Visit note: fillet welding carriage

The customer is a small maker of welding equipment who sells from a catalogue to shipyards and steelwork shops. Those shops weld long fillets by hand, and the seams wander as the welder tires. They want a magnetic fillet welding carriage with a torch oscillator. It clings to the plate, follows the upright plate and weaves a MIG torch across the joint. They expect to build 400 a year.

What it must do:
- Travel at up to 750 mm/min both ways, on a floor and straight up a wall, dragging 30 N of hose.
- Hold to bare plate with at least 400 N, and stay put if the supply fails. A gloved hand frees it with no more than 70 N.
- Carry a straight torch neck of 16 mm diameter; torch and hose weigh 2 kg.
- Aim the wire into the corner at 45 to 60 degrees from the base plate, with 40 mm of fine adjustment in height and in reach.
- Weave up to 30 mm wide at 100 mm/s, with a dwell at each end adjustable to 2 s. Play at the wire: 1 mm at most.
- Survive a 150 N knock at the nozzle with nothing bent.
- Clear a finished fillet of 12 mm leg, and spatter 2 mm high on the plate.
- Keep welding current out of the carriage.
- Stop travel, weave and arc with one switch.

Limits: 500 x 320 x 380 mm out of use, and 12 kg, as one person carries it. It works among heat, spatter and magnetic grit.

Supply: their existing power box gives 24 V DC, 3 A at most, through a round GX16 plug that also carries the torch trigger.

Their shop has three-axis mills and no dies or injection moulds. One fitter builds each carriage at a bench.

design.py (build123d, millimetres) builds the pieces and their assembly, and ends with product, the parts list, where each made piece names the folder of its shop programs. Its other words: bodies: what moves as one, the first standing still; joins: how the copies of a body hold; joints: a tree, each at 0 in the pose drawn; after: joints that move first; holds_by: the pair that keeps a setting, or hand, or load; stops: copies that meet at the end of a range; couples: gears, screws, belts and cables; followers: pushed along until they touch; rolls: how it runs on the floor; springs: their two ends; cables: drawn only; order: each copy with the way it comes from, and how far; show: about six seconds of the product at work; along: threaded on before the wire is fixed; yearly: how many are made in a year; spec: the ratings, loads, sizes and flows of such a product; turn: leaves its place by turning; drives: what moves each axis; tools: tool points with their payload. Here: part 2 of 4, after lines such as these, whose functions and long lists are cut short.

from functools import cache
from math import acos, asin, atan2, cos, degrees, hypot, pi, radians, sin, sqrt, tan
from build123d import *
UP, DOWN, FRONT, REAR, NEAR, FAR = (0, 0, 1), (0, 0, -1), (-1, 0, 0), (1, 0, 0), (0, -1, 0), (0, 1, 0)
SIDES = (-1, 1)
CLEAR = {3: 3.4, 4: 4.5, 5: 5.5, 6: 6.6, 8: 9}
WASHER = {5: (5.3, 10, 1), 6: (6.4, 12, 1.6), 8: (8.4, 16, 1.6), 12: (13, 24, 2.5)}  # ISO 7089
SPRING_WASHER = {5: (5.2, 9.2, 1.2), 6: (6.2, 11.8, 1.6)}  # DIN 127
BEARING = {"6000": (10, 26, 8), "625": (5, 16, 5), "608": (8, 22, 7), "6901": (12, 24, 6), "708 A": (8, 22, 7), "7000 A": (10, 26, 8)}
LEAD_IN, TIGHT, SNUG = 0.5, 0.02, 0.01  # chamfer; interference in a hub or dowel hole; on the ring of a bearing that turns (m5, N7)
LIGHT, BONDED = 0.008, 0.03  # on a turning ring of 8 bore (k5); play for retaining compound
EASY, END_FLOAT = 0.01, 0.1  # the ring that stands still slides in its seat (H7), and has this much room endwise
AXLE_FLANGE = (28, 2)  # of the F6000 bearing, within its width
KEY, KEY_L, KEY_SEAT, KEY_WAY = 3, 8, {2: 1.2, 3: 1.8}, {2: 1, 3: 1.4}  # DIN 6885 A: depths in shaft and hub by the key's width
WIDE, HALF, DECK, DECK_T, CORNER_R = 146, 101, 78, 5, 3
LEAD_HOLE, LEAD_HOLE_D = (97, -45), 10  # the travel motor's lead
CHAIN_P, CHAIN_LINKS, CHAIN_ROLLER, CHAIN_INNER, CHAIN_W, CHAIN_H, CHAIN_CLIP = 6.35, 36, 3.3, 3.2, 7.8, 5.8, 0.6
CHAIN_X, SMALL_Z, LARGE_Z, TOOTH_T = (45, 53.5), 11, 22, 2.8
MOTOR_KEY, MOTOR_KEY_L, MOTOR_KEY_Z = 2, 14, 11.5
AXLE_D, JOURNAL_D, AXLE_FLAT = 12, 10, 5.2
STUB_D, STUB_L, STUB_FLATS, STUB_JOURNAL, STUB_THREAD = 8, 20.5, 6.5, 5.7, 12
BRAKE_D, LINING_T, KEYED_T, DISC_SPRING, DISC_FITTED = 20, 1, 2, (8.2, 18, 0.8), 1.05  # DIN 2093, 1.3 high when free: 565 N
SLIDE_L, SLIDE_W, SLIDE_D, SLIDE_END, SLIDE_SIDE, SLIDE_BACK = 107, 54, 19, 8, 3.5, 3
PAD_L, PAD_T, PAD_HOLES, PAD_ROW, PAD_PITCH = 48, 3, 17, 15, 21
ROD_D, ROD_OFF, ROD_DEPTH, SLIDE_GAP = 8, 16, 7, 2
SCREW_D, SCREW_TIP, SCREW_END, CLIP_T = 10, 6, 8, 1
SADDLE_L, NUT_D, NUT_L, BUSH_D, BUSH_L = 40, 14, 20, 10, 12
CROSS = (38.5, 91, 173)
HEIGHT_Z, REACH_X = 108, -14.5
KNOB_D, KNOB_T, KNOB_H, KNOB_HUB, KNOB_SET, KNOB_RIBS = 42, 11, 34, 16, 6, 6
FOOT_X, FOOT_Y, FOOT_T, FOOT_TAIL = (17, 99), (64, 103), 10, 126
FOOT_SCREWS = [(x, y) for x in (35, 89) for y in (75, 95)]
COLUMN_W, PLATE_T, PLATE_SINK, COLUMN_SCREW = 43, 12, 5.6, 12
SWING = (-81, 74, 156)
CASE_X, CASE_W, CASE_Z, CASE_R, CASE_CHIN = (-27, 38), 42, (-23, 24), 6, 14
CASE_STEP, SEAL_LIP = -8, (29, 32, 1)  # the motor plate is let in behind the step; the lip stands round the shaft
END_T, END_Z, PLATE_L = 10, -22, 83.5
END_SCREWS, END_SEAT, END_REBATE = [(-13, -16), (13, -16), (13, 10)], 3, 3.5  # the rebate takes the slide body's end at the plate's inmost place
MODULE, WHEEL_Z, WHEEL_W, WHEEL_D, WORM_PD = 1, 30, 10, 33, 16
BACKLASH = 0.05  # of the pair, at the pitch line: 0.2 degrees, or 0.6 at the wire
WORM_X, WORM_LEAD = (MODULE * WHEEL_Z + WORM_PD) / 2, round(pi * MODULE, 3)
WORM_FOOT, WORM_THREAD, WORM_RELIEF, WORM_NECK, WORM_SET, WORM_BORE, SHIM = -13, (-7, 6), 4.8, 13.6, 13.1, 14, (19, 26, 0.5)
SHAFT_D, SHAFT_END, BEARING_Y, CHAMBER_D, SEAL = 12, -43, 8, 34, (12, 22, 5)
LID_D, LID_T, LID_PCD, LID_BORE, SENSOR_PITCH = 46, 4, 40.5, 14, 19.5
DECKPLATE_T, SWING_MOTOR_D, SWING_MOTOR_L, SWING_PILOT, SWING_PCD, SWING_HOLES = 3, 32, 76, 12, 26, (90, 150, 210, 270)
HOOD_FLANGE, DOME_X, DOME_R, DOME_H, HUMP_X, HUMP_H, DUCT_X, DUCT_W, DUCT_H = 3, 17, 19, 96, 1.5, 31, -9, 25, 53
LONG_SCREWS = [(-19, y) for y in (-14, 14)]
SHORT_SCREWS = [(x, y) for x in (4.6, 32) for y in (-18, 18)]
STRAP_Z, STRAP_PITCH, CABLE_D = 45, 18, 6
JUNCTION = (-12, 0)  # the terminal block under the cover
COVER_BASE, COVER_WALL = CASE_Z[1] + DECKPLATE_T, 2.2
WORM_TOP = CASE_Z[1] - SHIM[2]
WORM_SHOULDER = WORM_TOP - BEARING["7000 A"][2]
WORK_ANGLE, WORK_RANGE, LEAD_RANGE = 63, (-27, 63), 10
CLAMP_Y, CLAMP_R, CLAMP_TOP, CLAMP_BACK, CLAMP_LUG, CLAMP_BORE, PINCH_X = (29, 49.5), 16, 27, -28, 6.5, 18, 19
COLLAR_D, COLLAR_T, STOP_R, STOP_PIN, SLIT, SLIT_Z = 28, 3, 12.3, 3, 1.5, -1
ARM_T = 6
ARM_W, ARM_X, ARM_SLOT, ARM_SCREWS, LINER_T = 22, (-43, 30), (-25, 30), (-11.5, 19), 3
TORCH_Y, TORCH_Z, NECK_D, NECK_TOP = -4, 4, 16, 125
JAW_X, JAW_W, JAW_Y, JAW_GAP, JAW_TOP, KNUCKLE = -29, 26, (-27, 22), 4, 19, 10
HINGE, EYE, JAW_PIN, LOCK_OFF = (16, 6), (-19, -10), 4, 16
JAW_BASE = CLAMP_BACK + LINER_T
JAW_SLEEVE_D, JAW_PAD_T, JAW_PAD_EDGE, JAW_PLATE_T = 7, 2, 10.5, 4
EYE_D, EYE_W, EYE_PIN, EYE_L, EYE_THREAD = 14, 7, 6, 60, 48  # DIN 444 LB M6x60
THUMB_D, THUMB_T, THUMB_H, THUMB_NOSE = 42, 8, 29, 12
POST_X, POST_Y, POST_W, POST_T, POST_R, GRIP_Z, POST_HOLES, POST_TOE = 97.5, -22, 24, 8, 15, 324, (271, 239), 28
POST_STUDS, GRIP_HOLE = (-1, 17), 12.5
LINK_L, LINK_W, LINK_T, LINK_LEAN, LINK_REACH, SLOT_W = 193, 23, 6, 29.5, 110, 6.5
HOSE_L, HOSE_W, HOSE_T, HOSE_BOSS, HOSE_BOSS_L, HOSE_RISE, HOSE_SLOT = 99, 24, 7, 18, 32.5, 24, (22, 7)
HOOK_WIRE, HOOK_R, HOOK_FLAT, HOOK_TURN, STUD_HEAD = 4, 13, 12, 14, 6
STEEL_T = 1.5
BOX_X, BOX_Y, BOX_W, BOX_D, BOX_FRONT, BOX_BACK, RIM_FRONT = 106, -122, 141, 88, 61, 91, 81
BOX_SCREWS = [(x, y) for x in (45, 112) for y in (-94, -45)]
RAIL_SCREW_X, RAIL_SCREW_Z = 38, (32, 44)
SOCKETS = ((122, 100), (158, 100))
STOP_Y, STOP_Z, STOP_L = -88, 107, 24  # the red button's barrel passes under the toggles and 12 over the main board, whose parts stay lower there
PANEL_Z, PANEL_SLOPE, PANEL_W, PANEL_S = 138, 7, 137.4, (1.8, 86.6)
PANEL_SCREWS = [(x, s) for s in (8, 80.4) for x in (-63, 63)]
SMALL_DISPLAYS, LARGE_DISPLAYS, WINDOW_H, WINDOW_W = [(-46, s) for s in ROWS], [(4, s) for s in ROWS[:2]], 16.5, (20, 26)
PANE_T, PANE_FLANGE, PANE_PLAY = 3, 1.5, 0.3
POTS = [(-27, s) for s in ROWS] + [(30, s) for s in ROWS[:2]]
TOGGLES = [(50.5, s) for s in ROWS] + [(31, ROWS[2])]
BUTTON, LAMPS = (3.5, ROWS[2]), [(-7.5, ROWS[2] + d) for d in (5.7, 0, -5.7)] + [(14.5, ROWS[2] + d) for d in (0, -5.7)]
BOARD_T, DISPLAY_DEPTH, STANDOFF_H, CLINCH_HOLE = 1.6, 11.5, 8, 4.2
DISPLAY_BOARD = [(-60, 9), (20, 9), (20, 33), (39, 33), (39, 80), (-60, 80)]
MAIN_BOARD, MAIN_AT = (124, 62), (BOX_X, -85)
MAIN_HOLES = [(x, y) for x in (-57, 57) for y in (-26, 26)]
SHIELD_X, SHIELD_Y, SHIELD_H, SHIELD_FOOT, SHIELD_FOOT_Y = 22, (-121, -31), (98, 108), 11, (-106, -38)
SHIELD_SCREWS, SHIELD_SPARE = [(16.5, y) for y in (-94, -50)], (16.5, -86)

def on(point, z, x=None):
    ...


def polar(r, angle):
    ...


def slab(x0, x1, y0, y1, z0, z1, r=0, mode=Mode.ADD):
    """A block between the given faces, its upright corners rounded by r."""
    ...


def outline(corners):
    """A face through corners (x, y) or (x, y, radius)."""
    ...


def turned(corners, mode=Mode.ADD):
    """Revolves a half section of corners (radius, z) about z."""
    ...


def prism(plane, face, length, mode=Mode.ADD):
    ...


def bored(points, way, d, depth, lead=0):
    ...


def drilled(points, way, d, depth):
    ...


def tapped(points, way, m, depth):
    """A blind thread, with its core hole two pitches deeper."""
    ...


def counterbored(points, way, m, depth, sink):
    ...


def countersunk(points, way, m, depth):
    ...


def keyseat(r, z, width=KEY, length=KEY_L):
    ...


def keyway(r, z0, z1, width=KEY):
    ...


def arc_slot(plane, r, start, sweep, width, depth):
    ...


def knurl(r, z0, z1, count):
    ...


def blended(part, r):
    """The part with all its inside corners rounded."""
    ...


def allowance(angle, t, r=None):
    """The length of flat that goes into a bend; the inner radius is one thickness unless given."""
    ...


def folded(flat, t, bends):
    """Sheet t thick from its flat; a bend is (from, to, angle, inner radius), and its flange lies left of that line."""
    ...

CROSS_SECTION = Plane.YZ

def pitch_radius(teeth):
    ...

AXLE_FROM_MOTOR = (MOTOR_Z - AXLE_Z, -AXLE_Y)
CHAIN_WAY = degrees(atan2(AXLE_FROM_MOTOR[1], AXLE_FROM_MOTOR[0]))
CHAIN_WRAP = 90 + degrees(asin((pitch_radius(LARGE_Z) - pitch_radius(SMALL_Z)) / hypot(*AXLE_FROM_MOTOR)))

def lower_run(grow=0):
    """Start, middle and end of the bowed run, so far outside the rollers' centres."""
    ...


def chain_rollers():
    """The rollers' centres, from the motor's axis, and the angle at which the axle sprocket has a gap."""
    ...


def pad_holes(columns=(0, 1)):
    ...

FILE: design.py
ROD_SCREWS = [(SLIDE_L - SLIDE_END / 2, s * ROD_OFF, 0) for s in SIDES]


def make_slide_body():
    """x toward the knob, the open face at z = 0."""
    w, back = SLIDE_W / 2, SLIDE_D + PAD_T
    with BuildPart() as body:
        slab(0, SLIDE_L, -w, w, -SLIDE_D, 0, 1)
        prism(Plane.XY.offset(-back), outline([(0, -w, 1), (PAD_L, -w), (PAD_L, w), (0, w, 1)]), PAD_T)
        with BuildSketch(CROSS_SECTION.offset(SLIDE_L)) as collar:
            with Locations((0, -ROD_DEPTH)):
                Circle(KNOB_HUB / 2)
                Rectangle(KNOB_HUB + 4, 2 * ROD_DEPTH)
            fillet(collar.vertices().filter_by_position(Axis.X, -KNOB_HUB / 2, KNOB_HUB / 2).filter_by_position(Axis.Y, -0.1, 0.1), 3.2)
        extrude(amount=-SLIDE_END)
        slab(SLIDE_END, SLIDE_L - SLIDE_END, SLIDE_SIDE - w, w - SLIDE_SIDE, SLIDE_BACK - SLIDE_D, 0, 3.2, Mode.SUBTRACT)  # round corners
        for x, way, d in ((0, FRONT, SCREW_TIP), (SLIDE_L, REAR, SCREW_D)):
            bored([(x, s * ROD_OFF, -ROD_DEPTH) for s in SIDES], way, ROD_D, SLIDE_END + 1, LEAD_IN)
            bored([(x, 0, -ROD_DEPTH)], way, d, SLIDE_END + 1)
        bored(ROD_SCREWS, UP, 3, ROD_DEPTH)
        bored([(x, y, -back) for x, y in pad_holes()], DOWN, 5, PAD_T + SLIDE_BACK)
    return body.part


SADDLE_AXIS = SLIDE_GAP / 2 + ROD_DEPTH


def make_saddle():
    """Runs on the upright rods with its far half and carries the level rods in its near half."""
    wing, half, thick = SLIDE_W / 2 - SLIDE_SIDE - 0.5, SADDLE_L / 2, SLIDE_GAP / 2 + SLIDE_D - SLIDE_BACK - 0.5
    with BuildPart() as saddle:
        with BuildSketch(Plane.XZ.offset(-0.5)):
            RectangleRounded(2 * wing, SADDLE_L, 3.5)
        extrude(amount=0.5 - thick)
        with BuildSketch(Plane.XZ.offset(0.5)):
            RectangleRounded(SADDLE_L, 2 * wing, 3.5)
        extrude(amount=thick - 0.5)
        with BuildSketch(Plane.XZ):
            RectangleRounded(2 * wing, SADDLE_L, 3.5)
            RectangleRounded(SADDLE_L, 2 * wing, 3.5, mode=Mode.INTERSECT)
        extrude(amount=0.5, both=True)
        bored([(s * ROD_OFF, SADDLE_AXIS, half) for s in SIDES], UP, BUSH_D, SADDLE_L)
        bored([(half, -SADDLE_AXIS, s * ROD_OFF) for s in SIDES], REAR, BUSH_D, SADDLE_L)
        for at, way in (((0, SADDLE_AXIS, half), UP), ((half, -SADDLE_AXIS, 0), REAR)):
            bored([at], way, NUT_D, (SADDLE_L + NUT_L) / 2, LEAD_IN)
            bored([at], way, SCREW_D + 1, SADDLE_L)
    return saddle.part


def make_lead_nut():
    """Pressed into the saddle."""
    r, h = NUT_D / 2 + 0.025, NUT_L / 2
    with BuildPart() as nut:
        turned([(SCREW_D / 2, -h), (r - LEAD_IN, -h), (r, LEAD_IN - h), (r, h - LEAD_IN), (r - LEAD_IN, h), (SCREW_D / 2, h)])
    return nut.part


SCREW_THREAD = (SLIDE_END + 1, SLIDE_L - SLIDE_END - 8)
SCREW_TOP, KNOB_Z, KNOB_BORE, CLIP_Z = SLIDE_L + 19, SLIDE_L + 1, 18, SLIDE_L - SLIDE_END - CLIP_T - 0.1


def make_lead_screw():
    """z as the slide body's x; an E-clip inside the end wall and the knob outside locate it."""
    tip, r, end = SCREW_TIP / 2 - 0.03, SCREW_D / 2, SCREW_END / 2 - 0.01
    t0, t1 = SCREW_THREAD
    with BuildPart() as screw:
        turned([(0, 0.5), (tip - LEAD_IN, 0.5), (tip, 1), (tip, t0), (r - 1, t0), (r, t0 + 1), (r, t1), (3.9, t1), (3.9, t1 + 3), (r - 0.02, t1 + 3),
                (r - 0.02, CLIP_Z - 0.05), (4, CLIP_Z - 0.05), (4, CLIP_Z + CLIP_T), (r - 0.02, CLIP_Z + CLIP_T), (r - 0.02, SLIDE_L + 0.5), (end, SLIDE_L + 0.5),
                (end, SCREW_TOP - LEAD_IN), (end - LEAD_IN, SCREW_TOP), (0, SCREW_TOP)])
        slab(3.2, r, -r, r, KNOB_Z + KNOB_SET - 4, KNOB_Z + KNOB_SET + 4, mode=Mode.SUBTRACT)
    return screw.part


KNOB_HOLLOW = (KNOB_D / 2 - 3.5, 7)


def make_slide_knob():
    r, hub, under = KNOB_D / 2, KNOB_HUB / 2, KNOB_H - KNOB_T
    with BuildPart() as knob:
        turned([(0, 0), (hub - LEAD_IN, 0), (hub, LEAD_IN), (hub, under), (hub + 0.3, under), (hub + 0.3, under + KNOB_HOLLOW[1]),
                (KNOB_HOLLOW[0], under + KNOB_HOLLOW[1]), (KNOB_HOLLOW[0], under), (r, under), (r, KNOB_H - 2.5),
                (r - 2, KNOB_H - 2.5), (r - 2, KNOB_H, 1.5), (0, KNOB_H)])
        for k in range(KNOB_RIBS):
            arc_slot(Plane.XY.offset(KNOB_H), r + 1.5, 360 / KNOB_RIBS * k + 15, 30, 6, KNOB_T)
        drilled([(0, 0, 0)], DOWN, SCREW_END, KNOB_BORE + 2)
        bored([(hub, 0, KNOB_SET)], REAR, 4, hub - 2)
    return knob.part


COLUMN_Y = CROSS[1] + SLIDE_GAP / 2 + SLIDE_D + PAD_T
COLUMN_SCREWS = [(CROSS[0] + s * COLUMN_SCREW, COLUMN_Y + PLATE_T / 2 - 1) for s in SIDES]


def make_slide_foot():
    (x0, x1), (y0, y1), neck = FOOT_X, FOOT_Y, CROSS[0] + COLUMN_W / 2
    with BuildPart() as foot:
        prism(Plane.XY, outline([(x0, y0, 8), (x1, y0, 10), (x1, y1, 5), (neck, y1, 6.5), (neck, FOOT_TAIL, 1), (x0, FOOT_TAIL, 1)]), FOOT_T)
        counterbored([(x, y, FOOT_T) for x, y in FOOT_SCREWS], UP, 5, FOOT_T, 5.4)
        countersunk([(x, y, 0) for x, y in COLUMN_SCREWS], DOWN, 5, FOOT_T)
    return foot.part


def make_slide_column():
    """x up from the foot, z away from the slide."""
    rise = HEIGHT_Z - DECK - FOOT_T
    with BuildPart() as column:
        w = COLUMN_W / 2
        prism(Plane.XY, outline([(0, -w), (rise + PAD_L, -w, 4), (rise + PAD_L, w, 4), (0, w)]), PLATE_T)
        counterbored([(rise + x, y, PLATE_T) for x, y in pad_holes()], UP, 5, PLATE_T, PLATE_SINK)
        tapped([(0, s * COLUMN_SCREW, PLATE_T / 2 - 1) for s in SIDES], FRONT, 5, 11.5)
    return column.part


# Oscillator

PLATE_X = SWING[0] + CASE_X[1] + END_T
PLATE_Y = CROSS[1] - SLIDE_GAP / 2 - SLIDE_D - PAD_T


def make_oscillator_plate():
    """Origin on its back, where it meets the end plate; four pairs of holes give three places on the slide, the inmost for a torch at 45 degrees."""
    w = SLIDE_W / 2
    with BuildPart() as plate:
        prism(Plane.XY, outline([(0, -w), (PLATE_L, -w, 8), (PLATE_L, w, 8), (0, w)]), PLATE_T)
        counterbored([(REACH_X - PLATE_X + x, y, PLATE_T) for x, y in pad_holes(range(-1, 3))], UP, 5, PLATE_T, PLATE_SINK)
        tapped([(0, y, PLATE_T / 2) for y in END_BOLTS], FRONT, 5, 9)
    return plate.part


END_BOLTS = (-6, 6)


def make_end_plate():
    """x as the carriage's y, y up, z from the gearcase toward the slide."""
    front, top = PLATE_Y - PLATE_T - SWING[1], CROSS[2] + SLIDE_W / 2 - SWING[2]
    with BuildPart() as plate:
        prism(Plane.XY, outline([(front, END_Z, 2), (CASE_W / 2, END_Z, 2), (CASE_W / 2, top, 2), (front, top)]), END_T)
        slab(front + PLATE_T - 0.3, CASE_W / 2, END_Z, top, END_T - END_REBATE, END_T, mode=Mode.SUBTRACT)
        counterbored([(y, z, END_T) for y, z in END_SCREWS], UP, 4, END_T, END_T - END_SEAT)
        counterbored([(front + PLATE_T / 2, CROSS[2] - SWING[2] + z, 0) for z in END_BOLTS], DOWN, 5, END_T, 5.4)
    return plate.part


def case_plan():
    (x0, x1), w = CASE_X, CASE_W / 2
    return outline([(x0, -w, CASE_R), (x1, -w, 1), (x1, w, 1), (x0, w, CASE_R)])


LID_SCREWS = [polar(LID_PCD / 2, a) for a in (0, 120, 240)]


def make_gearcase():
    """Packed with EP grease before the lid goes on. Every bearing slides into its seat, and lifts out of it."""
    (x0, x1), (z0, z1), w = CASE_X, CASE_Z, CASE_W / 2
    seat, upper, lower = BEARING["6901"], BEARING["7000 A"], BEARING["708 A"]
    with BuildPart() as case:
        prism(Plane.XY.offset(z0), case_plan(), COVER_BASE - z0)
        prism(Plane.XZ.offset(-w), outline([(x0, z0, CASE_CHIN), (x1, z0), (x1, z1), (CASE_STEP, z1), (CASE_STEP, COVER_BASE), (x0, COVER_BASE)]), CASE_W, Mode.INTERSECT)
        with BuildSketch(Plane.XZ.offset(w)):
            Circle(SEAL_LIP[1] / 2)
            Circle(SEAL_LIP[0] / 2, mode=Mode.SUBTRACT)
        extrude(amount=SEAL_LIP[2])
        # Swing shaft: chamber, front bearing and seal
        bored([(0, w, 0)], FAR, CHAMBER_D, w + BEARING_Y, LEAD_IN)
        bored([(0, -BEARING_Y, 0)], FAR, seat[1] + EASY, seat[2])
        bored([(0, -w, 0)], NEAR, SEAL[1], SEAL[2], LEAD_IN)
        bored([(0, -w, 0)], NEAR, 19, w)
        # Worm: both bearing seats from above
        bored([(WORM_X, 0, z1)], UP, upper[1] + EASY, z1 - WORM_SHOULDER + END_FLOAT, LEAD_IN)
        bored([(WORM_X, 0, z1)], UP, lower[1] + 0.5, z1 - WORM_FOOT)
        bored([(WORM_X, 0, WORM_FOOT)], UP, lower[1] + EASY, lower[2])
        bored([(WORM_X, 0, WORM_FOOT)], UP, 17, lower[2] + 0.5)
        bored([(x1, 0, WORM_SET)], REAR, 4, x1 - WORM_X)  # for the worm's set screw and for grease; plugged
        tapped([(x, y, z1) for x, y in SHORT_SCREWS], UP, 3, 5)
        tapped([(x, y, COVER_BASE) for x, y in LONG_SCREWS], UP, 4, 10.5)
        tapped([(*JUNCTION, COVER_BASE)], UP, 3, 4.5)
        tapped([(x, w, z) for x, z in LID_SCREWS], FAR, 3, 7)
        tapped([(x1, y, z) for y, z in END_SCREWS], REAR, 4, 8.5)
        drilled([(x0, y, z1 - 7) for y in (-7, 11)], FRONT, 2.5, 3)
        drilled([(x, -w, z) for x, z in ((-19, z1 - 1), (27, z1 - 5))], NEAR, 2.5, 2)
        bored([(x0, s * (w - 4), z1 - 3) for s in SIDES], FRONT, 6, 4.5)
    return case.part


def make_bearing_lid():
    """Origin on the gearcase's back; z outward."""
    spigot, seat, inner = CHAMBER_D / 2 - 0.01, (BEARING["608"][1] + EASY) / 2, BEARING_Y - CASE_W / 2
    floor, bore = inner + BEARING["608"][2] + END_FLOAT, LID_BORE / 2
    with BuildPart() as lid:
        turned([(bore, LID_T), (LID_D / 2 - 0.2, LID_T), (LID_D / 2, LID_T - 0.2), (LID_D / 2, 0), (spigot, 0), (spigot, inner + LEAD_IN), (spigot - LEAD_IN, inner),
                (seat + LEAD_IN, inner), (seat, inner + LEAD_IN), (seat, floor), (bore, floor)])
        bored([(-x, z, LID_T) for x, z in LID_SCREWS], UP, CLEAR[3], LID_T)
        tapped([(s * SENSOR_PITCH / 2, 0, LID_T) for s in SIDES], UP, 3, 6)
    return lid.part


SWING_MOTOR_SCREWS = [(DOME_X + x, y) for x, y in (polar(SWING_PCD / 2, a) for a in SWING_HOLES)]
SWING_MOTOR_HOLES = [(x - WORM_X, y, 0) for x, y in SWING_MOTOR_SCREWS]


def flat_motor_plate():
    x0, x1, w = CASE_STEP + 0.2, CASE_X[1], CASE_W / 2
    return outline([(x0, -w), (x1, -w, 1), (x1, w, 1), (x0, w)])


def make_motor_plate():
    """Lies between gearcase and cover, carries the swing motor and holds the worm's upper bearing down through a shim, which is picked to leave no end float."""
    with BuildPart() as plate:
        prism(Plane.XY, flat_motor_plate(), DECKPLATE_T)
        bored([(WORM_X, 0, DECKPLATE_T)], UP, SWING_PILOT, DECKPLATE_T)
        countersunk([(x, y, 0) for x, y in SWING_MOTOR_SCREWS], DOWN, 3, DECKPLATE_T)
        bored([(x, y, 0) for x, y in SHORT_SCREWS], DOWN, CLEAR[3], DECKPLATE_T)
    return plate.part


CABLE_X = DUCT_X - CABLE_D / 2
SLEEVE_X = CABLE_X - 2
SENSOR_LEAD, LEAD_GROMMET_D, SLEEVE_D = (-8, 14), 5, 7.5


@cache
def cover_outside():
    w, x0 = CASE_W / 2, CASE_X[0]
    with BuildPart() as hump:
        prism(Plane.XY, outline([(x0, -w, CASE_R), (HUMP_X, -w, 1.5), (HUMP_X, w, 1.5), (x0, w, CASE_R)]), HUMP_H)
        fillet(hump.edges().group_by(Axis.Z)[-1], 1.2)
    with BuildPart() as duct:
        slab(DUCT_X, DOME_X - 5, -DUCT_W / 2, DUCT_W / 2, 0, DUCT_H, 2)
        fillet(duct.edges().group_by(Axis.Z)[-1], 1.2)
    with BuildPart() as dome:
        turned([(0, 0), (DOME_R, 0), (DOME_R - 0.6, DOME_H, 2), (0, DOME_H)])
    with BuildPart() as cover:
        prism(Plane.XY, case_plan(), HOOD_FLANGE)
        add(blended((hump.part + blended((duct.part + Pos(DOME_X, 0) * dome.part).solid(), 3)).solid(), 1))
    return cover.part


@cache
def cover_inside():
    """The room for the swing motor, its wires and the junction block."""
    w, wall = CASE_W / 2, COVER_WALL
    with BuildPart() as dome:
        turned([(0, 0), (DOME_R - wall, 0), (DOME_R - wall - 0.5, DOME_H - wall, 1), (0, DOME_H - wall)])
    (x, y), boss = LONG_SCREWS[1], 4.5
    half = [(CASE_X[0] + wall, y - boss, 1.5), (x + boss, y - boss, boss), (x + boss, w - wall, 1.5), (HUMP_X - wall, w - wall, CASE_R - wall)]
    with BuildPart() as room:
        prism(Plane.XY, outline(half + [(u, -v, r) for u, v, r in reversed(half)]), HUMP_H - wall)
        fillet(room.edges().group_by(Axis.Z)[-1], 1)
        slab(DUCT_X + 4, DOME_X - 5, -5, 5, 0, DUCT_H - wall, 1.5)
        fillet(room.edges().group_by(Axis.Z)[-1], 1)
        add(Pos(DOME_X, 0) * dome.part)
    return room.part


def make_motor_cover():
    """Origin on the motor plate, over the swing shaft."""
    with BuildPart() as cover:
        add(cover_outside())
        add(cover_inside(), mode=Mode.SUBTRACT)
        bored([(x, y, 0) for x, y in SHORT_SCREWS], DOWN, CLEAR[3], HOOD_FLANGE)
        bored([(x, y, 0) for x, y in LONG_SCREWS], DOWN, CLEAR[4], HUMP_H)
        bored([(SLEEVE_X, 0, HUMP_H)], UP, SLEEVE_D, 4)
        bored([(SENSOR_LEAD[0], CASE_W / 2, SENSOR_LEAD[1])], FAR, LEAD_GROMMET_D, 4)
        tapped([(DUCT_X, s * STRAP_PITCH / 2, STRAP_Z) for s in SIDES], FRONT, 2.5, 5.5)
    return cover.part


WORM_TIP, WORM_ROOT = WORM_PD / 2 + MODULE, WORM_PD / 2 - 1.2 * MODULE
FLANK = tan(radians(20))
WORM_GROOVE = round(WORM_LEAD / 2 + BACKLASH - (WORM_PD - 2 * WORM_ROOT) * FLANK, 2)  # its width at the root
WORM_START = -3.5 * WORM_LEAD
WORM_JOURNALS = (BEARING["708 A"][0] - 0.004, BEARING["7000 A"][0] + SNUG)  # the lower one, h5, is pushed by hand into its bearing
WORM_END = WORM_FOOT - BEARING["708 A"][2] + 0.2


def make_worm():
    """One start, right-handed; its lead angle of 3.6 degrees locks it. A groove faces -x at z = 0."""
    (t0, t1), neck, (r, j) = WORM_THREAD, WORM_NECK / 2, (d / 2 for d in WORM_JOURNALS)
    flare = (WORM_TIP + 0.2 - WORM_ROOT) * FLANK
    with BuildPart() as thread:
        turned([(0, t0), (WORM_TIP, t0), (WORM_TIP, t1), (0, t1)])
        section = Plane.XZ * outline([(WORM_ROOT, WORM_START - WORM_GROOVE / 2), (WORM_TIP + 0.2, WORM_START - WORM_GROOVE / 2 - flare),
                                      (WORM_TIP + 0.2, WORM_START + WORM_GROOVE / 2 + flare), (WORM_ROOT, WORM_START + WORM_GROOVE / 2)])
        turn = Solid.sweep(section, Wire([Edge.make_helix(WORM_LEAD, WORM_LEAD, WORM_PD / 2, (0, 0, WORM_START))]), is_frenet=True)
        for k in range(6):
            add(Pos(0, 0, k * WORM_LEAD) * turn, mode=Mode.SUBTRACT)
    with BuildPart() as worm:
        turned([(0, WORM_END), (r - LEAD_IN, WORM_END), (r, WORM_END + LEAD_IN), (r, WORM_FOOT), (6, WORM_FOOT), (6, t1 + WORM_RELIEF), (neck, t1 + WORM_RELIEF),
                (neck, WORM_SHOULDER), (j, WORM_SHOULDER), (j, WORM_TOP - LEAD_IN), (j - LEAD_IN, WORM_TOP), (0, WORM_TOP)])
        add(thread.part)
        drilled([(0, 0, WORM_TOP)], UP, 6, WORM_BORE)
        bored([(neck, 0, WORM_SET)], REAR, 3, neck - 1)
    return worm.part


BUSH_KEY, BUSH_KEYWAY = -27, (9.8, 7.9)  # the keyway is milled from the collar: its depth, and its floor from the axis
SHAFT_TAIL, SENSOR_MAGNET, SENSOR_SEAT = 21.5, (5, 3), 0.5  # the magnet stands clear of the steel


def make_swing_shaft():
    """z as the carriage's y; the sensor's magnet sits on its tail. Wheel and bush are keyed and bonded, so that their keys add no play."""
    r, seat, tail = (SHAFT_D + SNUG) / 2, (JOURNAL_D - BONDED) / 2, (BEARING["608"][0] + LIGHT) / 2
    groove = WHEEL_W / 2 + CLIP_T + 0.05
    with BuildPart() as shaft:
        turned([(0, SHAFT_END), (r - LEAD_IN, SHAFT_END), (r, SHAFT_END + LEAD_IN), (r, -BEARING_Y), (7.2, -BEARING_Y), (7.2, -WHEEL_W / 2), (seat, -WHEEL_W / 2),
                (seat, WHEEL_W / 2), (4, WHEEL_W / 2), (4, groove), (seat, groove), (seat, BEARING_Y - 0.3), (seat - 0.3, BEARING_Y), (tail, BEARING_Y),
                (tail, SHAFT_TAIL - LEAD_IN), (tail - LEAD_IN, SHAFT_TAIL), (0, SHAFT_TAIL)])
        keyseat(JOURNAL_D / 2, 0)
        keyseat(SHAFT_D / 2, BUSH_KEY)
        bored([(0, 0, SHAFT_TAIL)], UP, SENSOR_MAGNET[0] + 0.1, SENSOR_SEAT)
        drilled([(0, 0, SHAFT_END)], DOWN, 2.5, 3)
    return shaft.part


CLAMP_W = CLAMP_Y[1] - CLAMP_Y[0]


def make_insulating_bush():
    """Keeps the welding circuit off the carriage; the notch in its collar and a pin of laminate end the work angle's range."""
    r, bore = CLAMP_BORE / 2 - 0.01, SHAFT_D / 2 + 0.025
    with BuildPart() as bush:
        turned([(bore, 0), (r - LEAD_IN, 0), (r, LEAD_IN), (r, CLAMP_W), (COLLAR_D / 2, CLAMP_W), (COLLAR_D / 2, CLAMP_W + COLLAR_T),
                (bore + LEAD_IN, CLAMP_W + COLLAR_T), (bore, CLAMP_W + COLLAR_T - LEAD_IN)])
        slab(0, BUSH_KEYWAY[1], -KEY / 2, KEY / 2, CLAMP_W + COLLAR_T - BUSH_KEYWAY[0], CLAMP_W + COLLAR_T, 1.05, Mode.SUBTRACT)
        start, sweep, top = 180 - WORK_ANGLE + WORK_RANGE[0], WORK_RANGE[1] - WORK_RANGE[0], Plane.XY.offset(CLAMP_W + COLLAR_T)
        for radius in (STOP_R, STOP_R + 1.5):
            arc_slot(top, radius, start, sweep, STOP_PIN + 0.1, COLLAR_T)
    return bush.part


# Torch holder

def make_split_clamp():
    (y0, y1), mid = CLAMP_Y, sum(CLAMP_Y) / 2
    with BuildPart() as clamp:
        with BuildSketch(Plane.XZ.offset(-y1)) as section:
            Circle(CLAMP_R)
            add(outline([(-CLAMP_R, 0), (-CLAMP_R, CLAMP_BACK, 1), (CLAMP_TOP, CLAMP_BACK, 1), (CLAMP_TOP, CLAMP_LUG, 1), (0, CLAMP_LUG)]))
            fillet(section.vertices().filter_by(lambda v: abs(v.Y - CLAMP_LUG) < 0.01).sort_by(Axis.X)[0], 3.2)
            with Locations((2, CLAMP_BACK)):
                RectangleRounded(18, 22, 3.2, mode=Mode.SUBTRACT)  # round corners
            with Locations((CLAMP_TOP / 2, SLIT_Z)):
                Rectangle(CLAMP_TOP + 2, SLIT, mode=Mode.SUBTRACT)
        extrude(amount=CLAMP_W)
        bored([(0, y1, 0)], FAR, CLAMP_BORE, CLAMP_W, LEAD_IN)
        bored([(PINCH_X, mid, CLAMP_R)], UP, 13, CLAMP_R - CLAMP_LUG)
        bored([(PINCH_X, mid, CLAMP_LUG)], UP, CLEAR[6], CLAMP_LUG + 1)
        tapped([(PINCH_X, mid, SLIT_Z)], UP, 6, 10.5)
        tapped([(x, mid, CLAMP_BACK) for x in ARM_SCREWS], DOWN, 5, 9.5)
        drilled([(-STOP_R, y1, 0)], FAR, STOP_PIN - TIGHT, 7)
    return clamp.part


def flat_torch_arm():
    mid, w, h = sum(CLAMP_Y) / 2, ARM_W / 2, JAW_W / 2 + 1
    with BuildSketch() as flat:
        with Locations((sum(ARM_X) / 2, mid)):
            SlotCenterToCenter(ARM_X[1] - ARM_X[0], ARM_W)
        add(outline([(JAW_X - h, mid), (JAW_X - h, JAW_Y[0] + 5, 4), (JAW_X + h, JAW_Y[0] + 5, 4), (JAW_X + h, mid - w, 5), (JAW_X + h + 8, mid - w), (JAW_X + h + 8, mid)]))
        with Locations((sum(ARM_SLOT) / 2, mid)):
            SlotCenterToCenter(ARM_SLOT[1] - ARM_SLOT[0], CLEAR[5], mode=Mode.SUBTRACT)
        with Locations((JAW_X, TORCH_Y)):
            Circle(JAW_SLEEVE_D / 2 + 0.1, mode=Mode.SUBTRACT)
            SlotArc(Edge.make_three_point_arc(*[polar(LOCK_OFF, 90 + k * (LEAD_RANGE - 0.5)) for k in (-1, 0, 1)]), JAW_SLEEVE_D + 0.3, mode=Mode.SUBTRACT)
    return flat.sketch


def make_torch_arm():
    with BuildPart() as arm:
        extrude(flat_torch_arm(), ARM_T)
    return arm.part


JAW_SCREWS = [(JAW_X, TORCH_Y), (JAW_X, TORCH_Y + LOCK_OFF)]


def make_jaw_liner():
    with BuildPart() as liner:
        slab(JAW_X - JAW_W / 2, JAW_X + JAW_W / 2, JAW_Y[0] + 5, JAW_Y[1], 0, LINER_T, 2)
        bored([(x, y, LINER_T) for x, y in JAW_SCREWS], UP, JAW_SLEEVE_D + 0.1, LINER_T)
    return liner.part


def jaw_seat(edge):
    """A plate that reaches so far round both jaw screws."""
    (x, y0), (x, y1) = JAW_SCREWS
    return outline([(x - edge, y0 - edge, 5), (x + edge, y0 - edge, 5), (x + edge, y1 + edge, 5), (x - edge, y1 + edge, 5)])


def make_jaw_pad():
    with BuildPart() as pad:
        prism(Plane.XY, jaw_seat(JAW_PAD_EDGE), JAW_PAD_T)
        bored([(x, y, JAW_PAD_T) for x, y in JAW_SCREWS], UP, JAW_SLEEVE_D + 0.1, JAW_PAD_T)
    return pad.part


def flat_jaw_plate():
    with BuildSketch() as flat:
        add(jaw_seat(JAW_PAD_EDGE - 1))
        with Locations(*JAW_SCREWS):
            Circle(CLEAR[5] / 2, mode=Mode.SUBTRACT)
    return flat.sketch


def make_jaw_plate():
    """Bridges the arm's slot, and spreads the jaw screws' force over the pad."""
    with BuildPart() as plate:
        extrude(flat_jaw_plate(), JAW_PLATE_T)
    return plate.part


JAW_SLEEVE_L = JAW_PAD_T + ARM_T + LINER_T - 0.5


def make_jaw_sleeve():
    """Keeps a jaw screw off the torch arm; it is shorter than pad, arm and liner together, and so takes none of the screw's force."""
    r = JAW_SLEEVE_D / 2
    with BuildPart() as sleeve:
        turned([(2.55, 0), (r - 0.3, 0), (r, 0.3), (r, JAW_SLEEVE_L - 0.3), (r - 0.3, JAW_SLEEVE_L), (2.55, JAW_SLEEVE_L)])
    return sleeve.part


JAW_SECTION = CROSS_SECTION.offset(JAW_X - JAW_W / 2)


def make_fixed_jaw():
    """Takes torch necks of 16 mm."""
    (y0, y1), face, ear = JAW_Y, TORCH_Z - JAW_GAP / 2, JAW_Y[1] - HINGE[0]
    with BuildPart() as jaw:
        with BuildSketch(JAW_SECTION):
            add(outline([(y0 + 5, JAW_BASE), (y1, JAW_BASE, 1), (y1, HINGE[1] - ear - 0.5), (HINGE[0] - ear - 0.5, HINGE[1] - ear - 0.5), (HINGE[0] - ear - 0.5, face),
                         (y0 + 10, face, 2), (y0, face - 5, 2), (y0, JAW_BASE + 7, 2)]))
            with Locations((TORCH_Y, TORCH_Z)):
                Circle(NECK_D / 2, mode=Mode.SUBTRACT)
        extrude(amount=JAW_W, dir=REAR)
        with BuildSketch(CROSS_SECTION.offset(JAW_X - KNUCKLE / 2)):
            with Locations(HINGE):
                Circle(ear)
                Rectangle(2 * ear, ear + 1, align=(Align.CENTER, Align.MAX))
            with Locations((HINGE[0] - ear, face)):
                Rectangle(2, face - HINGE[1] + ear + 1, align=(Align.CENTER, Align.MAX))
        extrude(amount=KNUCKLE, dir=REAR)
        fork = EYE_W / 2 + 0.5
        slab(JAW_X - fork, JAW_X + fork, y0 - 5, EYE[0] + EYE_D / 2 + 1.5, JAW_BASE, face, 3.2, Mode.SUBTRACT)
        bored([(JAW_X + JAW_W / 2, *EYE)], REAR, EYE_PIN - TIGHT, JAW_W)
        bored([(JAW_X + JAW_W / 2, *HINGE)], REAR, JAW_PIN + 0.1, JAW_W)
        tapped([(x, y, JAW_BASE) for x, y in JAW_SCREWS], DOWN, 5, 10.5)
    return jaw.part


def make_hinged_jaw():
    (y0, y1), face, ear = JAW_Y, TORCH_Z + JAW_GAP / 2, JAW_Y[1] - HINGE[0]
    with BuildPart() as jaw:
        with BuildSketch(JAW_SECTION) as section:
            add(outline([(y0 - 1, JAW_TOP - 8, 1), (y0 + 12, face, 2), (HINGE[0], face), (HINGE[0] + 3, HINGE[1] + 5), (TORCH_Y + 7, JAW_TOP, 8), (y0 - 1, JAW_TOP, 2)]))
            with Locations(HINGE):
                Circle(ear)
            fillet(section.vertices().sort_by_distance((HINGE[0] - ear, face, 0))[0], 3.2)
            with Locations((TORCH_Y, TORCH_Z)):
                Circle(NECK_D / 2, mode=Mode.SUBTRACT)
        extrude(amount=JAW_W, dir=REAR)
        slab(JAW_X - KNUCKLE / 2 - 0.1, JAW_X + KNUCKLE / 2 + 0.1, HINGE[0] - ear - 2.5, y1 + 5, -5, JAW_TOP, 3.2, Mode.SUBTRACT)
        slab(JAW_X - 3.3, JAW_X + 3.3, y0 - 8, EYE[0] + 3.4, 0, JAW_TOP, 3.2, Mode.SUBTRACT)
        bored([(JAW_X + JAW_W / 2, *HINGE)], REAR, JAW_PIN - TIGHT, JAW_W)
    return jaw.part


THUMB_THREAD = 16

def make_thumb_wheel():
    r, under = THUMB_D / 2, THUMB_H - THUMB_T
    with BuildPart() as wheel:
        turned([(3.3, 0), (5.2, 0), (5.2, THUMB_NOSE), (8, THUMB_NOSE), (8, under), (r - 0.8, under), (r, under + 0.8), (r, THUMB_H - 0.8), (r - 0.8, THUMB_H),
                (3, THUMB_H), (3, THUMB_H - THUMB_THREAD), (3.3, THUMB_H - THUMB_THREAD - 0.11)])
        knurl(r, under, THUMB_H, 90)
    return wheel.part


SPRING_D, SPRING_WIRE, SPRING_FREE = 14, 1.2, 18


def make_jaw_spring():
    with BuildPart() as spring:
        turned([(SPRING_D / 2 - SPRING_WIRE, 0), (SPRING_D / 2, 0), (SPRING_D / 2, THUMB_NOSE), (SPRING_D / 2 - SPRING_WIRE, THUMB_NOSE)])
    return spring.part


# Post and hose support

POST_BEND = DECK + POST_T + POST_R - allowance(90, POST_T, POST_R) / 2
POST_BENDS = [((POST_W / 2, POST_BEND), (-POST_W / 2, POST_BEND), -90, POST_R)]


def flat_post():
    toe = POST_BEND - allowance(90, POST_T, POST_R) / 2 - (POST_TOE - POST_Y - POST_R)
    w = POST_W / 2
    with BuildSketch() as flat:
        add(outline([(-w, toe, 5), (w, toe, 5), (w, GRIP_Z), (-w, GRIP_Z)]))
        with Locations((0, GRIP_Z)):
            Circle(w)
            Circle(GRIP_HOLE / 2, mode=Mode.SUBTRACT)
    return flat.sketch


def make_post():
    """y up, z toward the control box."""
    with BuildPart() as post:
        add(folded(flat_post(), POST_T, POST_BENDS))
        bored([(0, z, POST_T) for z in POST_HOLES], UP, 6, POST_T)
        bored([(0, DECK + POST_T, POST_Y - y) for y in POST_STUDS], FAR, CLEAR[6], POST_T)
    return post.part


def make_hose_link():
    """Origin at the hose arm's pivot, which is tapped into the end of the slot."""
    end = LINK_W / 2 - 1
    with BuildPart() as link:
        slab(-end, LINK_L - end, -LINK_W / 2, LINK_W / 2, 0, LINK_T, 5)
        with BuildSketch():
            with Locations(((LINK_L - 2 * end) / 2, 0)):
                SlotCenterToCenter(LINK_L - 2 * end, SLOT_W)
        extrude(amount=LINK_T, mode=Mode.SUBTRACT)
        bored([(0, 0, LINK_T)], UP, 8, LINK_T)
    return link.part


def make_hose_arm():
    """z along its pivot, x toward the hook."""
    t, w = HOSE_T / 2, HOSE_W / 2
    with BuildPart() as arm:
        with BuildSketch() as section:
            Circle(HOSE_BOSS / 2)
            Rectangle(HOSE_L + w, HOSE_T, align=(Align.MIN, Align.CENTER))
            fillet(section.vertices().filter_by_position(Axis.X, 5, HOSE_BOSS / 2), 6.5)
        extrude(amount=HOSE_W)
        prism(Plane.XZ.offset(-HOSE_BOSS), outline([(-HOSE_BOSS, 0), (HOSE_L + w, 0, w - 0.5), (HOSE_L + w, HOSE_W, w - 0.5), (-HOSE_BOSS, HOSE_W)]), 2 * HOSE_BOSS, Mode.INTERSECT)
        Cylinder(HOSE_BOSS / 2, HOSE_BOSS_L, align=(Align.CENTER, Align.CENTER, Align.MIN))
        with BuildSketch(Plane.XZ):
            with Locations(((HOSE_L + HOSE_SLOT[0]) / 2, w)):
                SlotCenterToCenter(HOSE_L - HOSE_SLOT[0], HOSE_SLOT[1])
        extrude(amount=t, both=True, mode=Mode.SUBTRACT)
        bored([(0, 0, HOSE_BOSS_L)], UP, 8.4, HOSE_BOSS_L)
    return arm.part


HOOK_Z, STUD_L = STUD_HEAD - 1, 20


def make_hook_stud():
    with BuildPart() as stud:
        turned([(0, -STUD_L), (2.2, -STUD_L), (3, 0.8 - STUD_L), (3, -2), (2.3, -2), (2.3, 0), (5, 0), (5, STUD_HEAD - LEAD_IN), (5 - LEAD_IN, STUD_HEAD), (0, STUD_HEAD)])
        slab(-6, 6, -HOOK_WIRE / 2, HOOK_WIRE / 2, HOOK_Z - HOOK_WIRE / 2, STUD_HEAD, mode=Mode.SUBTRACT)
    return stud.part


def make_hose_hook():
    with BuildPart() as hook:
        with BuildLine(Plane.XZ) as path:
            Line((-HOOK_FLAT, 0), (HOOK_FLAT, 0))
            for s in SIDES:
                ThreePointArc((s * HOOK_FLAT, 0), (s * (HOOK_FLAT + HOOK_R), HOOK_R), (s * HOOK_FLAT, 2 * HOOK_R))
        with BuildSketch(Plane.YZ.offset(HOOK_FLAT).shift_origin((HOOK_FLAT, 0, 2 * HOOK_R))):
            Circle(HOOK_WIRE / 2)
        sweep(path=path.wire())
    return hook.part


# Control box

STEEL_BEND = allowance(90, STEEL_T)
SHELL_BEND = BOX_W / 2 - 2 * STEEL_T + STEEL_BEND / 2
SHELL_BENDS = [((SHELL_BEND, BOX_FRONT), (SHELL_BEND, 0), 90, STEEL_T), ((-SHELL_BEND, 0), (-SHELL_BEND, BOX_FRONT), 90, STEEL_T)]


def flat_box_shell():
    """The front wall with both sides, which rise above the panel as a rim."""
    side = SHELL_BEND + STEEL_BEND / 2
    back = side + BOX_D - 2 * STEEL_T
    half = [(back, 0), (back, BOX_BACK), (side, RIM_FRONT, 15), (side, BOX_FRONT)]
    with BuildSketch() as flat:
        add(outline(half + [(-x, *rest) for x, *rest in reversed(half)]))
        with Locations((2 * STEEL_T - side - STOP_Y + BOX_Y, STOP_Z - DECK)):
            Circle(8.1, mode=Mode.SUBTRACT)
        with Locations(*[(s * RAIL_SCREW_X, RAIL_SCREW_Z[0]) for s in SIDES]):
            Circle(CLEAR[3] / 2, mode=Mode.SUBTRACT)
    return flat.sketch


def make_box_shell():
    with BuildPart() as shell:
        add(folded(flat_box_shell(), STEEL_T, SHELL_BENDS))
    return shell.part


BASE_W = BOX_W / 2 - STEEL_T
BASE_BEND = BOX_D - 2 * STEEL_T + STEEL_BEND / 2
BASE_BENDS = [((-BASE_W, BASE_BEND), (BASE_W, BASE_BEND), 90, STEEL_T)]
STANDOFFS = [(MAIN_AT[0] + x, MAIN_AT[1] + y) for x, y in MAIN_HOLES]


def flat_box_base():
    """The floor with the back wall; the sockets are GX16."""
    wall = BASE_BEND + STEEL_BEND / 2 - 2 * STEEL_T
    floor = lambda points: [(x - BOX_X, y - BOX_Y) for x, y in points]
    with BuildSketch() as flat:
        add(outline([(-BASE_W, STEEL_T, STEEL_T), (BASE_W, STEEL_T, STEEL_T), (BASE_W, wall + BOX_BACK), (-BASE_W, wall + BOX_BACK)]))
        for points, d in ((floor(BOX_SCREWS), CLEAR[4]), (floor(STANDOFFS), CLINCH_HOLE), (floor([LEAD_HOLE]), LEAD_HOLE_D - 2),
                          ([(x - BOX_X, wall + z - DECK) for x, z in SOCKETS], 16.2), ([(s * RAIL_SCREW_X, wall + RAIL_SCREW_Z[1]) for s in SIDES], CLEAR[3])):
            with Locations(*points):
                Circle(d / 2, mode=Mode.SUBTRACT)
    return flat.sketch


def make_box_base():
    with BuildPart() as base:
        add(folded(flat_box_base(), STEEL_T, BASE_BENDS))
    return base.part


PANEL = on((BOX_X, BOX_Y, PANEL_Z), (0, -sin(radians(PANEL_SLOPE)), cos(radians(PANEL_SLOPE))), REAR)
RAIL_W, RAIL_LEDGE, RAIL_DROP, RAIL_EAR = 67.5, (10.3, 78.7), 33, (58.5, 2.5)  # the ledges pass the panes, and their ears take the clinch nuts


def rail_bends(back):
    """A rail lies under the faceplate's front or back edge and hangs down inside that wall."""
    s, angle = SIDES[back], 90 + SIDES[back] * PANEL_SLOPE
    corner = ((BOX_D - STEEL_T if back else STEEL_T) - STEEL_T * sin(radians(PANEL_SLOPE))) / cos(radians(PANEL_SLOPE))
    line = corner - s * (2 * STEEL_T * tan(radians(angle / 2)) - allowance(angle, STEEL_T) / 2)
    return [((-s * RAIL_W, line), (s * RAIL_W, line), -angle, STEEL_T)]


def flat_rail(back):
    edge = rail_bends(back)[0][0][1] + SIDES[back] * RAIL_DROP
    ledge, (inner, step) = RAIL_LEDGE[back], RAIL_EAR
    half = [(inner, ledge, 0.8), (inner, ledge - SIDES[back] * step, 1), (RAIL_W, ledge - SIDES[back] * step, 2), (RAIL_W, edge, 2)]
    return outline(half + [(-x, *rest) for x, *rest in reversed(half)])


RAIL_FRAME = PANEL * Pos(0, 0, -2 * STEEL_T)


def rail_screws(back):
    return [on((BOX_X + s * RAIL_SCREW_X, BOX_Y + BOX_D * back, DECK + RAIL_SCREW_Z[back]), (0, SIDES[back], 0)) for s in SIDES]


def rail_wall(back):
    """The way that the rail's hanging leg looks."""
    return tuple(Plane(RAIL_FRAME.inverse() * rail_screws(back)[0]).z_dir)


def rail(back):
    with BuildPart() as piece:
        add(folded(flat_rail(back), STEEL_T, rail_bends(back)))
        bored([(x, s, STEEL_T) for x, s in PANEL_SCREWS[2 * back:2 * back + 2]], UP, CLINCH_HOLE, STEEL_T)
        bored([(RAIL_FRAME.inverse() * screw).position for screw in rail_screws(back)], rail_wall(back), CLINCH_HOLE, 3 * STEEL_T)
    return piece.part


def make_front_rail():
    return rail(0)


def make_back_rail():
    return rail(1)


def flat_faceplate():
    with BuildSketch() as flat:
        with Locations((0, sum(PANEL_S) / 2)):
            RectangleRounded(PANEL_W, PANEL_S[1] - PANEL_S[0], 2)
        for points, w in zip((SMALL_DISPLAYS, LARGE_DISPLAYS), WINDOW_W):
            with Locations(*points):
                RectangleRounded(w, WINDOW_H, 1, mode=Mode.SUBTRACT)
        for points, d in ((PANEL_SCREWS, CLEAR[3]), (POTS + [BUTTON], 7.2), (TOGGLES, 12.2), (LAMPS, 3.2)):
            with Locations(*points):
                Circle(d / 2, mode=Mode.SUBTRACT)
    return flat.sketch


def make_faceplate():
    with BuildPart() as plate:
        extrude(flat_faceplate(), STEEL_T)
    return plate.part


def pane(width):
    """A red filter, flush with the faceplate's face at z = 0; its flange is glued all round under the window, and keeps spatter and dust out."""
    with BuildPart() as piece:
        for grow, z0, z1 in ((PANE_FLANGE, -PANE_T, -STEEL_T), (-PANE_PLAY / 2, -STEEL_T, 0)):
            slab(-width / 2 - grow, width / 2 + grow, -WINDOW_H / 2 - grow, WINDOW_H / 2 + grow, z0, z1, 1 + grow)
    return piece.part


def make_small_pane():
    return pane(WINDOW_W[0])


def make_large_pane():
    return pane(WINDOW_W[1])


BUTTON_HOLE, POT_LUGS = 12, [(x, s + side * 4.8) for x, s in POTS for side in SIDES]


def make_display_board():
    """Hangs on the potentiometers' bushes."""
    with BuildPart() as board:
        prism(Plane.XY, outline([(x, y, 1) for x, y in DISPLAY_BOARD]), BOARD_T)
        bored([(*BUTTON, BOARD_T)], UP, BUTTON_HOLE, BOARD_T)
        with BuildSketch():
            with Locations(*POT_LUGS):
                SlotOverall(1.8, 1.1)
        extrude(amount=BOARD_T, mode=Mode.SUBTRACT)
    return board.part


def make_main_board():
    with BuildPart() as board:
        slab(-MAIN_BOARD[0] / 2, MAIN_BOARD[0] / 2, -MAIN_BOARD[1] / 2, MAIN_BOARD[1] / 2, 0, BOARD_T, 1)
        bored([(x, y, BOARD_T) for x, y in MAIN_HOLES], UP, 3.2, BOARD_T)
    return board.part


SHIELD_BEND = 2 * STEEL_T - STEEL_BEND / 2
SHIELD_BENDS = [((SHIELD_FOOT_Y[1], SHIELD_BEND), (SHIELD_FOOT_Y[0], SHIELD_BEND), -90, STEEL_T)]


def flat_heat_shield():
    (y0, y1), (f0, f1) = SHIELD_Y, SHIELD_FOOT_Y
    toe, relief = 2 * STEEL_T - STEEL_BEND - (SHIELD_FOOT - STEEL_T), 2 * STEEL_T + 0.8
    return outline([(y0, 0), (f0 - STEEL_T, 0), (f0 - STEEL_T, relief), (f0, relief), (f0, toe, 4), (f1, toe, 4), (f1, relief), (f1 + STEEL_T, relief), (f1 + STEEL_T, 0),
                    (y1, 0), (y1, SHIELD_H[1], 2), (y0, SHIELD_H[0], 18)])


def make_heat_shield():
    """x as the carriage's y, y up."""
    with BuildPart() as shield:
        add(folded(flat_heat_shield(), STEEL_T, SHIELD_BENDS))
        bored([(y, STEEL_T, x - SHIELD_X) for x, y in (*SHIELD_SCREWS, SHIELD_SPARE)], FAR, CLEAR[4], STEEL_T)
    return shield.part


# Bought parts, to their standards' and catalogues' sizes

def lathe_part(corners):
    with BuildPart() as part:
        turned(corners)
    return part.part


def ring(bore, d, z0, z1):
    return lathe_part([(bore / 2, z0), (d / 2, z0), (d / 2, z1), (bore / 2, z1)])


def hexagon(flats, z0, z1, mode=Mode.ADD):
    with BuildSketch(Plane.XY.offset(z0)) as six:
        RegularPolygon(flats / 2, 6, major_radius=False)
    extrude(six.sketch, z1 - z0, dir=UP, mode=mode)


def shank(m, length):
    return [(0, -length), (0.4 * m, -length), (m / 2, 0.1 * m - length)]


@cache
def cap_screw(m, length):
    """ISO 4762"""
    head, key = {3: (5.5, 2.5), 4: (7, 3), 5: (8.5, 4), 6: (10, 5)}[m]
    with BuildPart() as screw:
        turned([*shank(m, length), (m / 2, 0), (head / 2, 0), (head / 2, 0.9 * m), (0.45 * head, m), (0, m)])
        hexagon(key, 0.45 * m, m, Mode.SUBTRACT)
    return screw.part


@cache
def pan_screw(m, length):
    """ISO 7045"""
    head, high = {2.5: (5, 2.1), 3: (5.6, 2.4), 4: (8, 3.1)}[m]
    with BuildPart() as screw:
        turned([*shank(m, length), (m / 2, 0), (head / 2, 0), (head / 2, high, 0.55 * high), (0, high)])
        with Locations((0, 0, high)):
            for turn in (0, 90):
                Box(0.55 * head, 0.2 * m, high, rotation=(0, 0, turn), mode=Mode.SUBTRACT)
    return screw.part


SEMS = {3: (7, 0.5, 5, 0.8), 4: (8, 0.8, 6.6, 1.1)}  # the flat washer and the spring washer: diameter, thickness


@cache
def sems_screw(m, length):
    """A pan screw with captive spring and flat washers; origin under the flat one."""
    flat_d, flat_t, spring_d, spring_t = SEMS[m]
    with BuildPart() as screw:
        turned([(0, 0), (flat_d / 2, 0), (flat_d / 2, flat_t), (spring_d / 2, flat_t), (spring_d / 2, flat_t + spring_t), (0, flat_t + spring_t)])
        add(Pos(0, 0, flat_t + spring_t) * pan_screw(m, length))
    return screw.part


@cache
def flat_screw(m, length):
    """ISO 10642"""
    with BuildPart() as screw:
        turned([*shank(m, length), (m / 2, -0.62 * m), (1.12 * m, 0), (0, 0)])
        hexagon({3: 2, 4: 2.5, 5: 3}[m], -0.44 * m, 0, Mode.SUBTRACT)
    return screw.part


@cache
def set_screw(m, length):
    """ISO 4026"""
    with BuildPart() as screw:
        turned([*shank(m, length), (m / 2, 0), (0, 0)])
        hexagon(m / 2, -0.4 * length, 0, Mode.SUBTRACT)
    return screw.part


@cache
def wing_screw(m, length):
    """DIN 316"""
    with BuildPart() as screw:
        turned([*shank(m, length), (m / 2, 0), (0.95 * m, 0), (0.8 * m, 1.3 * m, 0.3 * m), (0, 1.3 * m)])
        for s in SIDES:
            wing = [(0.5 * m, 0.3 * m), (1.5 * m, 0.8 * m, 0.6 * m), (2.6 * m, 2.1 * m, 0.3 * m), (1.9 * m, 2.7 * m, 0.3 * m), (0.5 * m, 1.2 * m)]
            prism(Plane.XZ.offset(-0.2 * m), outline([(s * x, *rest) for x, *rest in wing]), 0.4 * m)
    return screw.part


def nut(m, flats, high):
    with BuildPart() as piece:
        hexagon(flats, 0, high)
        bored([(0, 0, high)], UP, m, high)
    return piece.part


def make_brake_nut():
    """ISO 7040"""
    with BuildPart() as piece:
        hexagon(13, 0, 6.8)
        turned([(0, 6.8), (6.1, 6.8), (6.1, 9.2, 0.9), (0, 9.2)])
        bored([(0, 0, 0)], DOWN, STUB_D, 9.2)
    return piece.part


@cache
def dome_nut(m):
    """DIN 1587"""
    flats, high = {5: (8, 10), 8: (13, 16), 12: (18, 22)}[m]
    with BuildPart() as piece:
        hexagon(flats, 0, 0.8 * m)
        turned([(0, 0), (0.475 * flats, 0), (0.475 * flats, high, 0.46 * flats), (0, high)])
        bored([(0, 0, 0)], DOWN, m, 1.2 * m)
    return piece.part


@cache
def washer(m):
    return ring(*WASHER[m][:2], 0, WASHER[m][2])


@cache
def bearing(name):
    """Its inner and its outer ring."""
    bore, d, width = BEARING[name]
    r0, r1, r2, c = bore / 2, (bore + 0.32 * (d - bore)) / 2, d / 2, 0.3
    return (lathe_part([(r0 + c, 0), (r1, 0), (r1, width), (r0 + c, width), (r0, width - c), (r0, c)]),
            lathe_part([(r1 + 0.02, 0), (r2 - c, 0), (r2, c), (r2, width - c), (r2 - c, width), (r1 + 0.02, width)]))


def flanged(outer, width):
    """A bearing's outer ring, with the flange at its upper face."""
    with BuildPart() as piece:
        add(outer)
        turned([(AXLE_FLANGE[0] / 2 - 2, width - AXLE_FLANGE[1]), (AXLE_FLANGE[0] / 2, width - AXLE_FLANGE[1]), (AXLE_FLANGE[0] / 2, width), (AXLE_FLANGE[0] / 2 - 2, width)])
    return piece.part


def make_disc_spring():
    """As fitted, standing on its inner edge."""
    (bore, d, t), land = DISC_SPRING, 0.3
    return lathe_part([(bore / 2, 0), (bore / 2 + land, 0), (d / 2, DISC_FITTED - t), (d / 2, DISC_FITTED), (d / 2 - land, DISC_FITTED), (bore / 2, t)])


@cache
def dowel(d, length):
    return lathe_part([(0, 0), (d / 2 - 0.3, 0), (d / 2, 0.3), (d / 2, length - 0.3), (d / 2 - 0.3, length), (0, length)])


def e_clip(groove, d, t):
    """DIN 6799, open toward +x."""
    with BuildPart() as clip:
        turned([(groove / 2, 0), (d / 2, 0), (d / 2, t), (groove / 2, t)])
        slab(0, d, -0.43 * groove, 0.43 * groove, 0, t, mode=Mode.SUBTRACT)
    return clip.part


def grommet(bore, hole, wall, lip):
    """The wall lies below z = 0."""
    r = hole / 2
    return lathe_part([(bore / 2, -wall - 1), (r + lip, -wall - 1), (r + lip, -wall), (r, -wall), (r, 0), (r + lip, 0), (r + lip, 1), (bore / 2, 1)])


@cache
def spring_washer(m):
    """Pressed flat."""
    bore, d, t = SPRING_WASHER[m]
    with BuildPart() as piece:
        turned([(bore / 2, 0), (d / 2, 0), (d / 2, t), (bore / 2, t)])
        slab(0, d, -0.3, 0.3, 0, t, mode=Mode.SUBTRACT)
    return piece.part


def parallel_key(width, length):
    with BuildPart() as key:
        with BuildSketch(Plane.YZ):
            SlotOverall(length - 0.1, width, rotation=90)
        extrude(amount=width)
    return key.part


def make_chain():
    """Bought open, and closed in its lower run by a connecting link, whose spring clip stands out on the side away from the other chain."""
    link = chain_rollers()[0][-7:-5]
    with BuildSketch() as band:
        for grow, mode in ((CHAIN_H / 2, Mode.ADD), (-CHAIN_H / 2, Mode.SUBTRACT)):
            with BuildSketch(mode=mode):
                small = lambda a: polar(pitch_radius(SMALL_Z) + grow, CHAIN_WAY + a)
                large = lambda a: Vector(AXLE_FROM_MOTOR) + Vector(polar(pitch_radius(LARGE_Z) + grow, CHAIN_WAY + a))
                with BuildLine():
                    ThreePointArc(small(CHAIN_WRAP), small(180), small(-CHAIN_WRAP))
                    ThreePointArc(large(-CHAIN_WRAP), large(0), large(CHAIN_WRAP))
                    Line(small(-CHAIN_WRAP), large(-CHAIN_WRAP))
                    ThreePointArc(*lower_run(grow))
                make_face()
    with BuildPart() as chain:
        for z in (CHAIN_INNER / 2, -CHAIN_W / 2):
            prism(Plane.XY.offset(z), band.sketch.face(), (CHAIN_W - CHAIN_INNER) / 2)
        with Locations(*chain_rollers()[0]):
            Cylinder(CHAIN_ROLLER / 2, CHAIN_INNER)
        with BuildSketch(Plane.XY.offset(-CHAIN_W / 2)):
            SlotCenterPoint((link[0] + link[1]) / 2, link[0], CHAIN_H - 1.4)
        extrude(amount=-CHAIN_CLIP)
    return chain.part


def wheel_gap(z):
    """The gap that the worm's thread rolls out of its wheel, in the plane z beside the worm's axis."""
    pitch, reach = MODULE * WHEEL_Z / 2, WORM_TIP + 0.2 * MODULE
    root = WORM_X - sqrt(reach ** 2 - z ** 2)
    thread = lambda x, s: s * (WORM_LEAD / 4 - (hypot(WORM_X - x, z) - WORM_PD / 2) * FLANK) + WORM_LEAD * atan2(z, WORM_X - x) / (2 * pi)

    def touch(x, s):
        y = (pitch - x) * 0.002 / (thread(x + 0.001, s) - thread(x - 0.001, s))
        return Vector(x, y, z).rotate(Axis.Z, degrees((thread(x, s) - y) / pitch))

    left, right = ([touch(root + (WHEEL_D / 2 - root) * k / 5, s) for k in range(6)] for s in SIDES)
    floor = [Vector(root - 0.1, thread(root, s), z) for s in SIDES]
    return Wire([Edge.make_line(floor[0], left[0]), Edge.make_spline(left, parameters=list(range(6))), Edge.make_line(left[-1], right[-1]),
                 Edge.make_spline(right[::-1], parameters=list(range(6))), Edge.make_line(right[0], floor[1]), Edge.make_line(*floor[::-1])])


def make_worm_wheel():
    """A stock wheel, throated round its worm so that the flanks meet along lines; a tooth stands on +x."""
    w, bore, tip = WHEEL_W / 2, JOURNAL_D / 2, WHEEL_D / 2
    gap = Solid.make_loft([wheel_gap((w + 0.2) * k / 3) for k in range(-3, 4)])
    with BuildPart() as wheel:
        turned([(bore + LEAD_IN, -w), (tip, -w), (tip, w), (bore, w), (bore, LEAD_IN - w)])
        Torus(WORM_X, WORM_PD / 2 - MODULE, rotation=(0, 0, 180 / WHEEL_Z), mode=Mode.SUBTRACT)
        for first in (0, 1):
            add([Rot(0, 0, 360 / WHEEL_Z * (k + 0.5)) * gap for k in range(first, WHEEL_Z, 2)], mode=Mode.SUBTRACT)
        keyway(bore, -w, w)
    return wheel.part


def gear_motor(d, gears, can, length, pilot, holes, shaft, off=0):
    """Origin on the gearhead's face, the shaft toward +z; the body's axis lies off toward -x."""
    with BuildPart() as motor:
        add(Pos(-off, 0) * Solid.revolve(Plane.XZ * outline([(0, -length), (can / 2 - 1, -length), (can / 2, 1 - length), (can / 2, -gears), (d / 2, -gears), (d / 2, 0), (0, 0)]), 360, Axis.Z))
        turned([(0, 0), (pilot / 2 - 0.02, 0), (pilot / 2 - 0.02, 2), (0, 2)])
        bored([(0, 0, 2)], UP, shaft + 0.06, 10)
        bored(holes, UP, 3, 6)
    return motor.part


def motor_output(d, length, keyed=False):
    with BuildPart() as shaft:
        turned([(0, -7.9), (d / 2 - 0.005, -7.9), (d / 2 - 0.005, length - 0.3), (d / 2 - 0.3, length), (0, length)])
        if keyed:
            keyseat(d / 2, MOTOR_KEY_Z, MOTOR_KEY, MOTOR_KEY_L)
        else:
            slab(d / 2 - 0.5, d, -d, d, 5, length, mode=Mode.SUBTRACT)
    return shaft.part
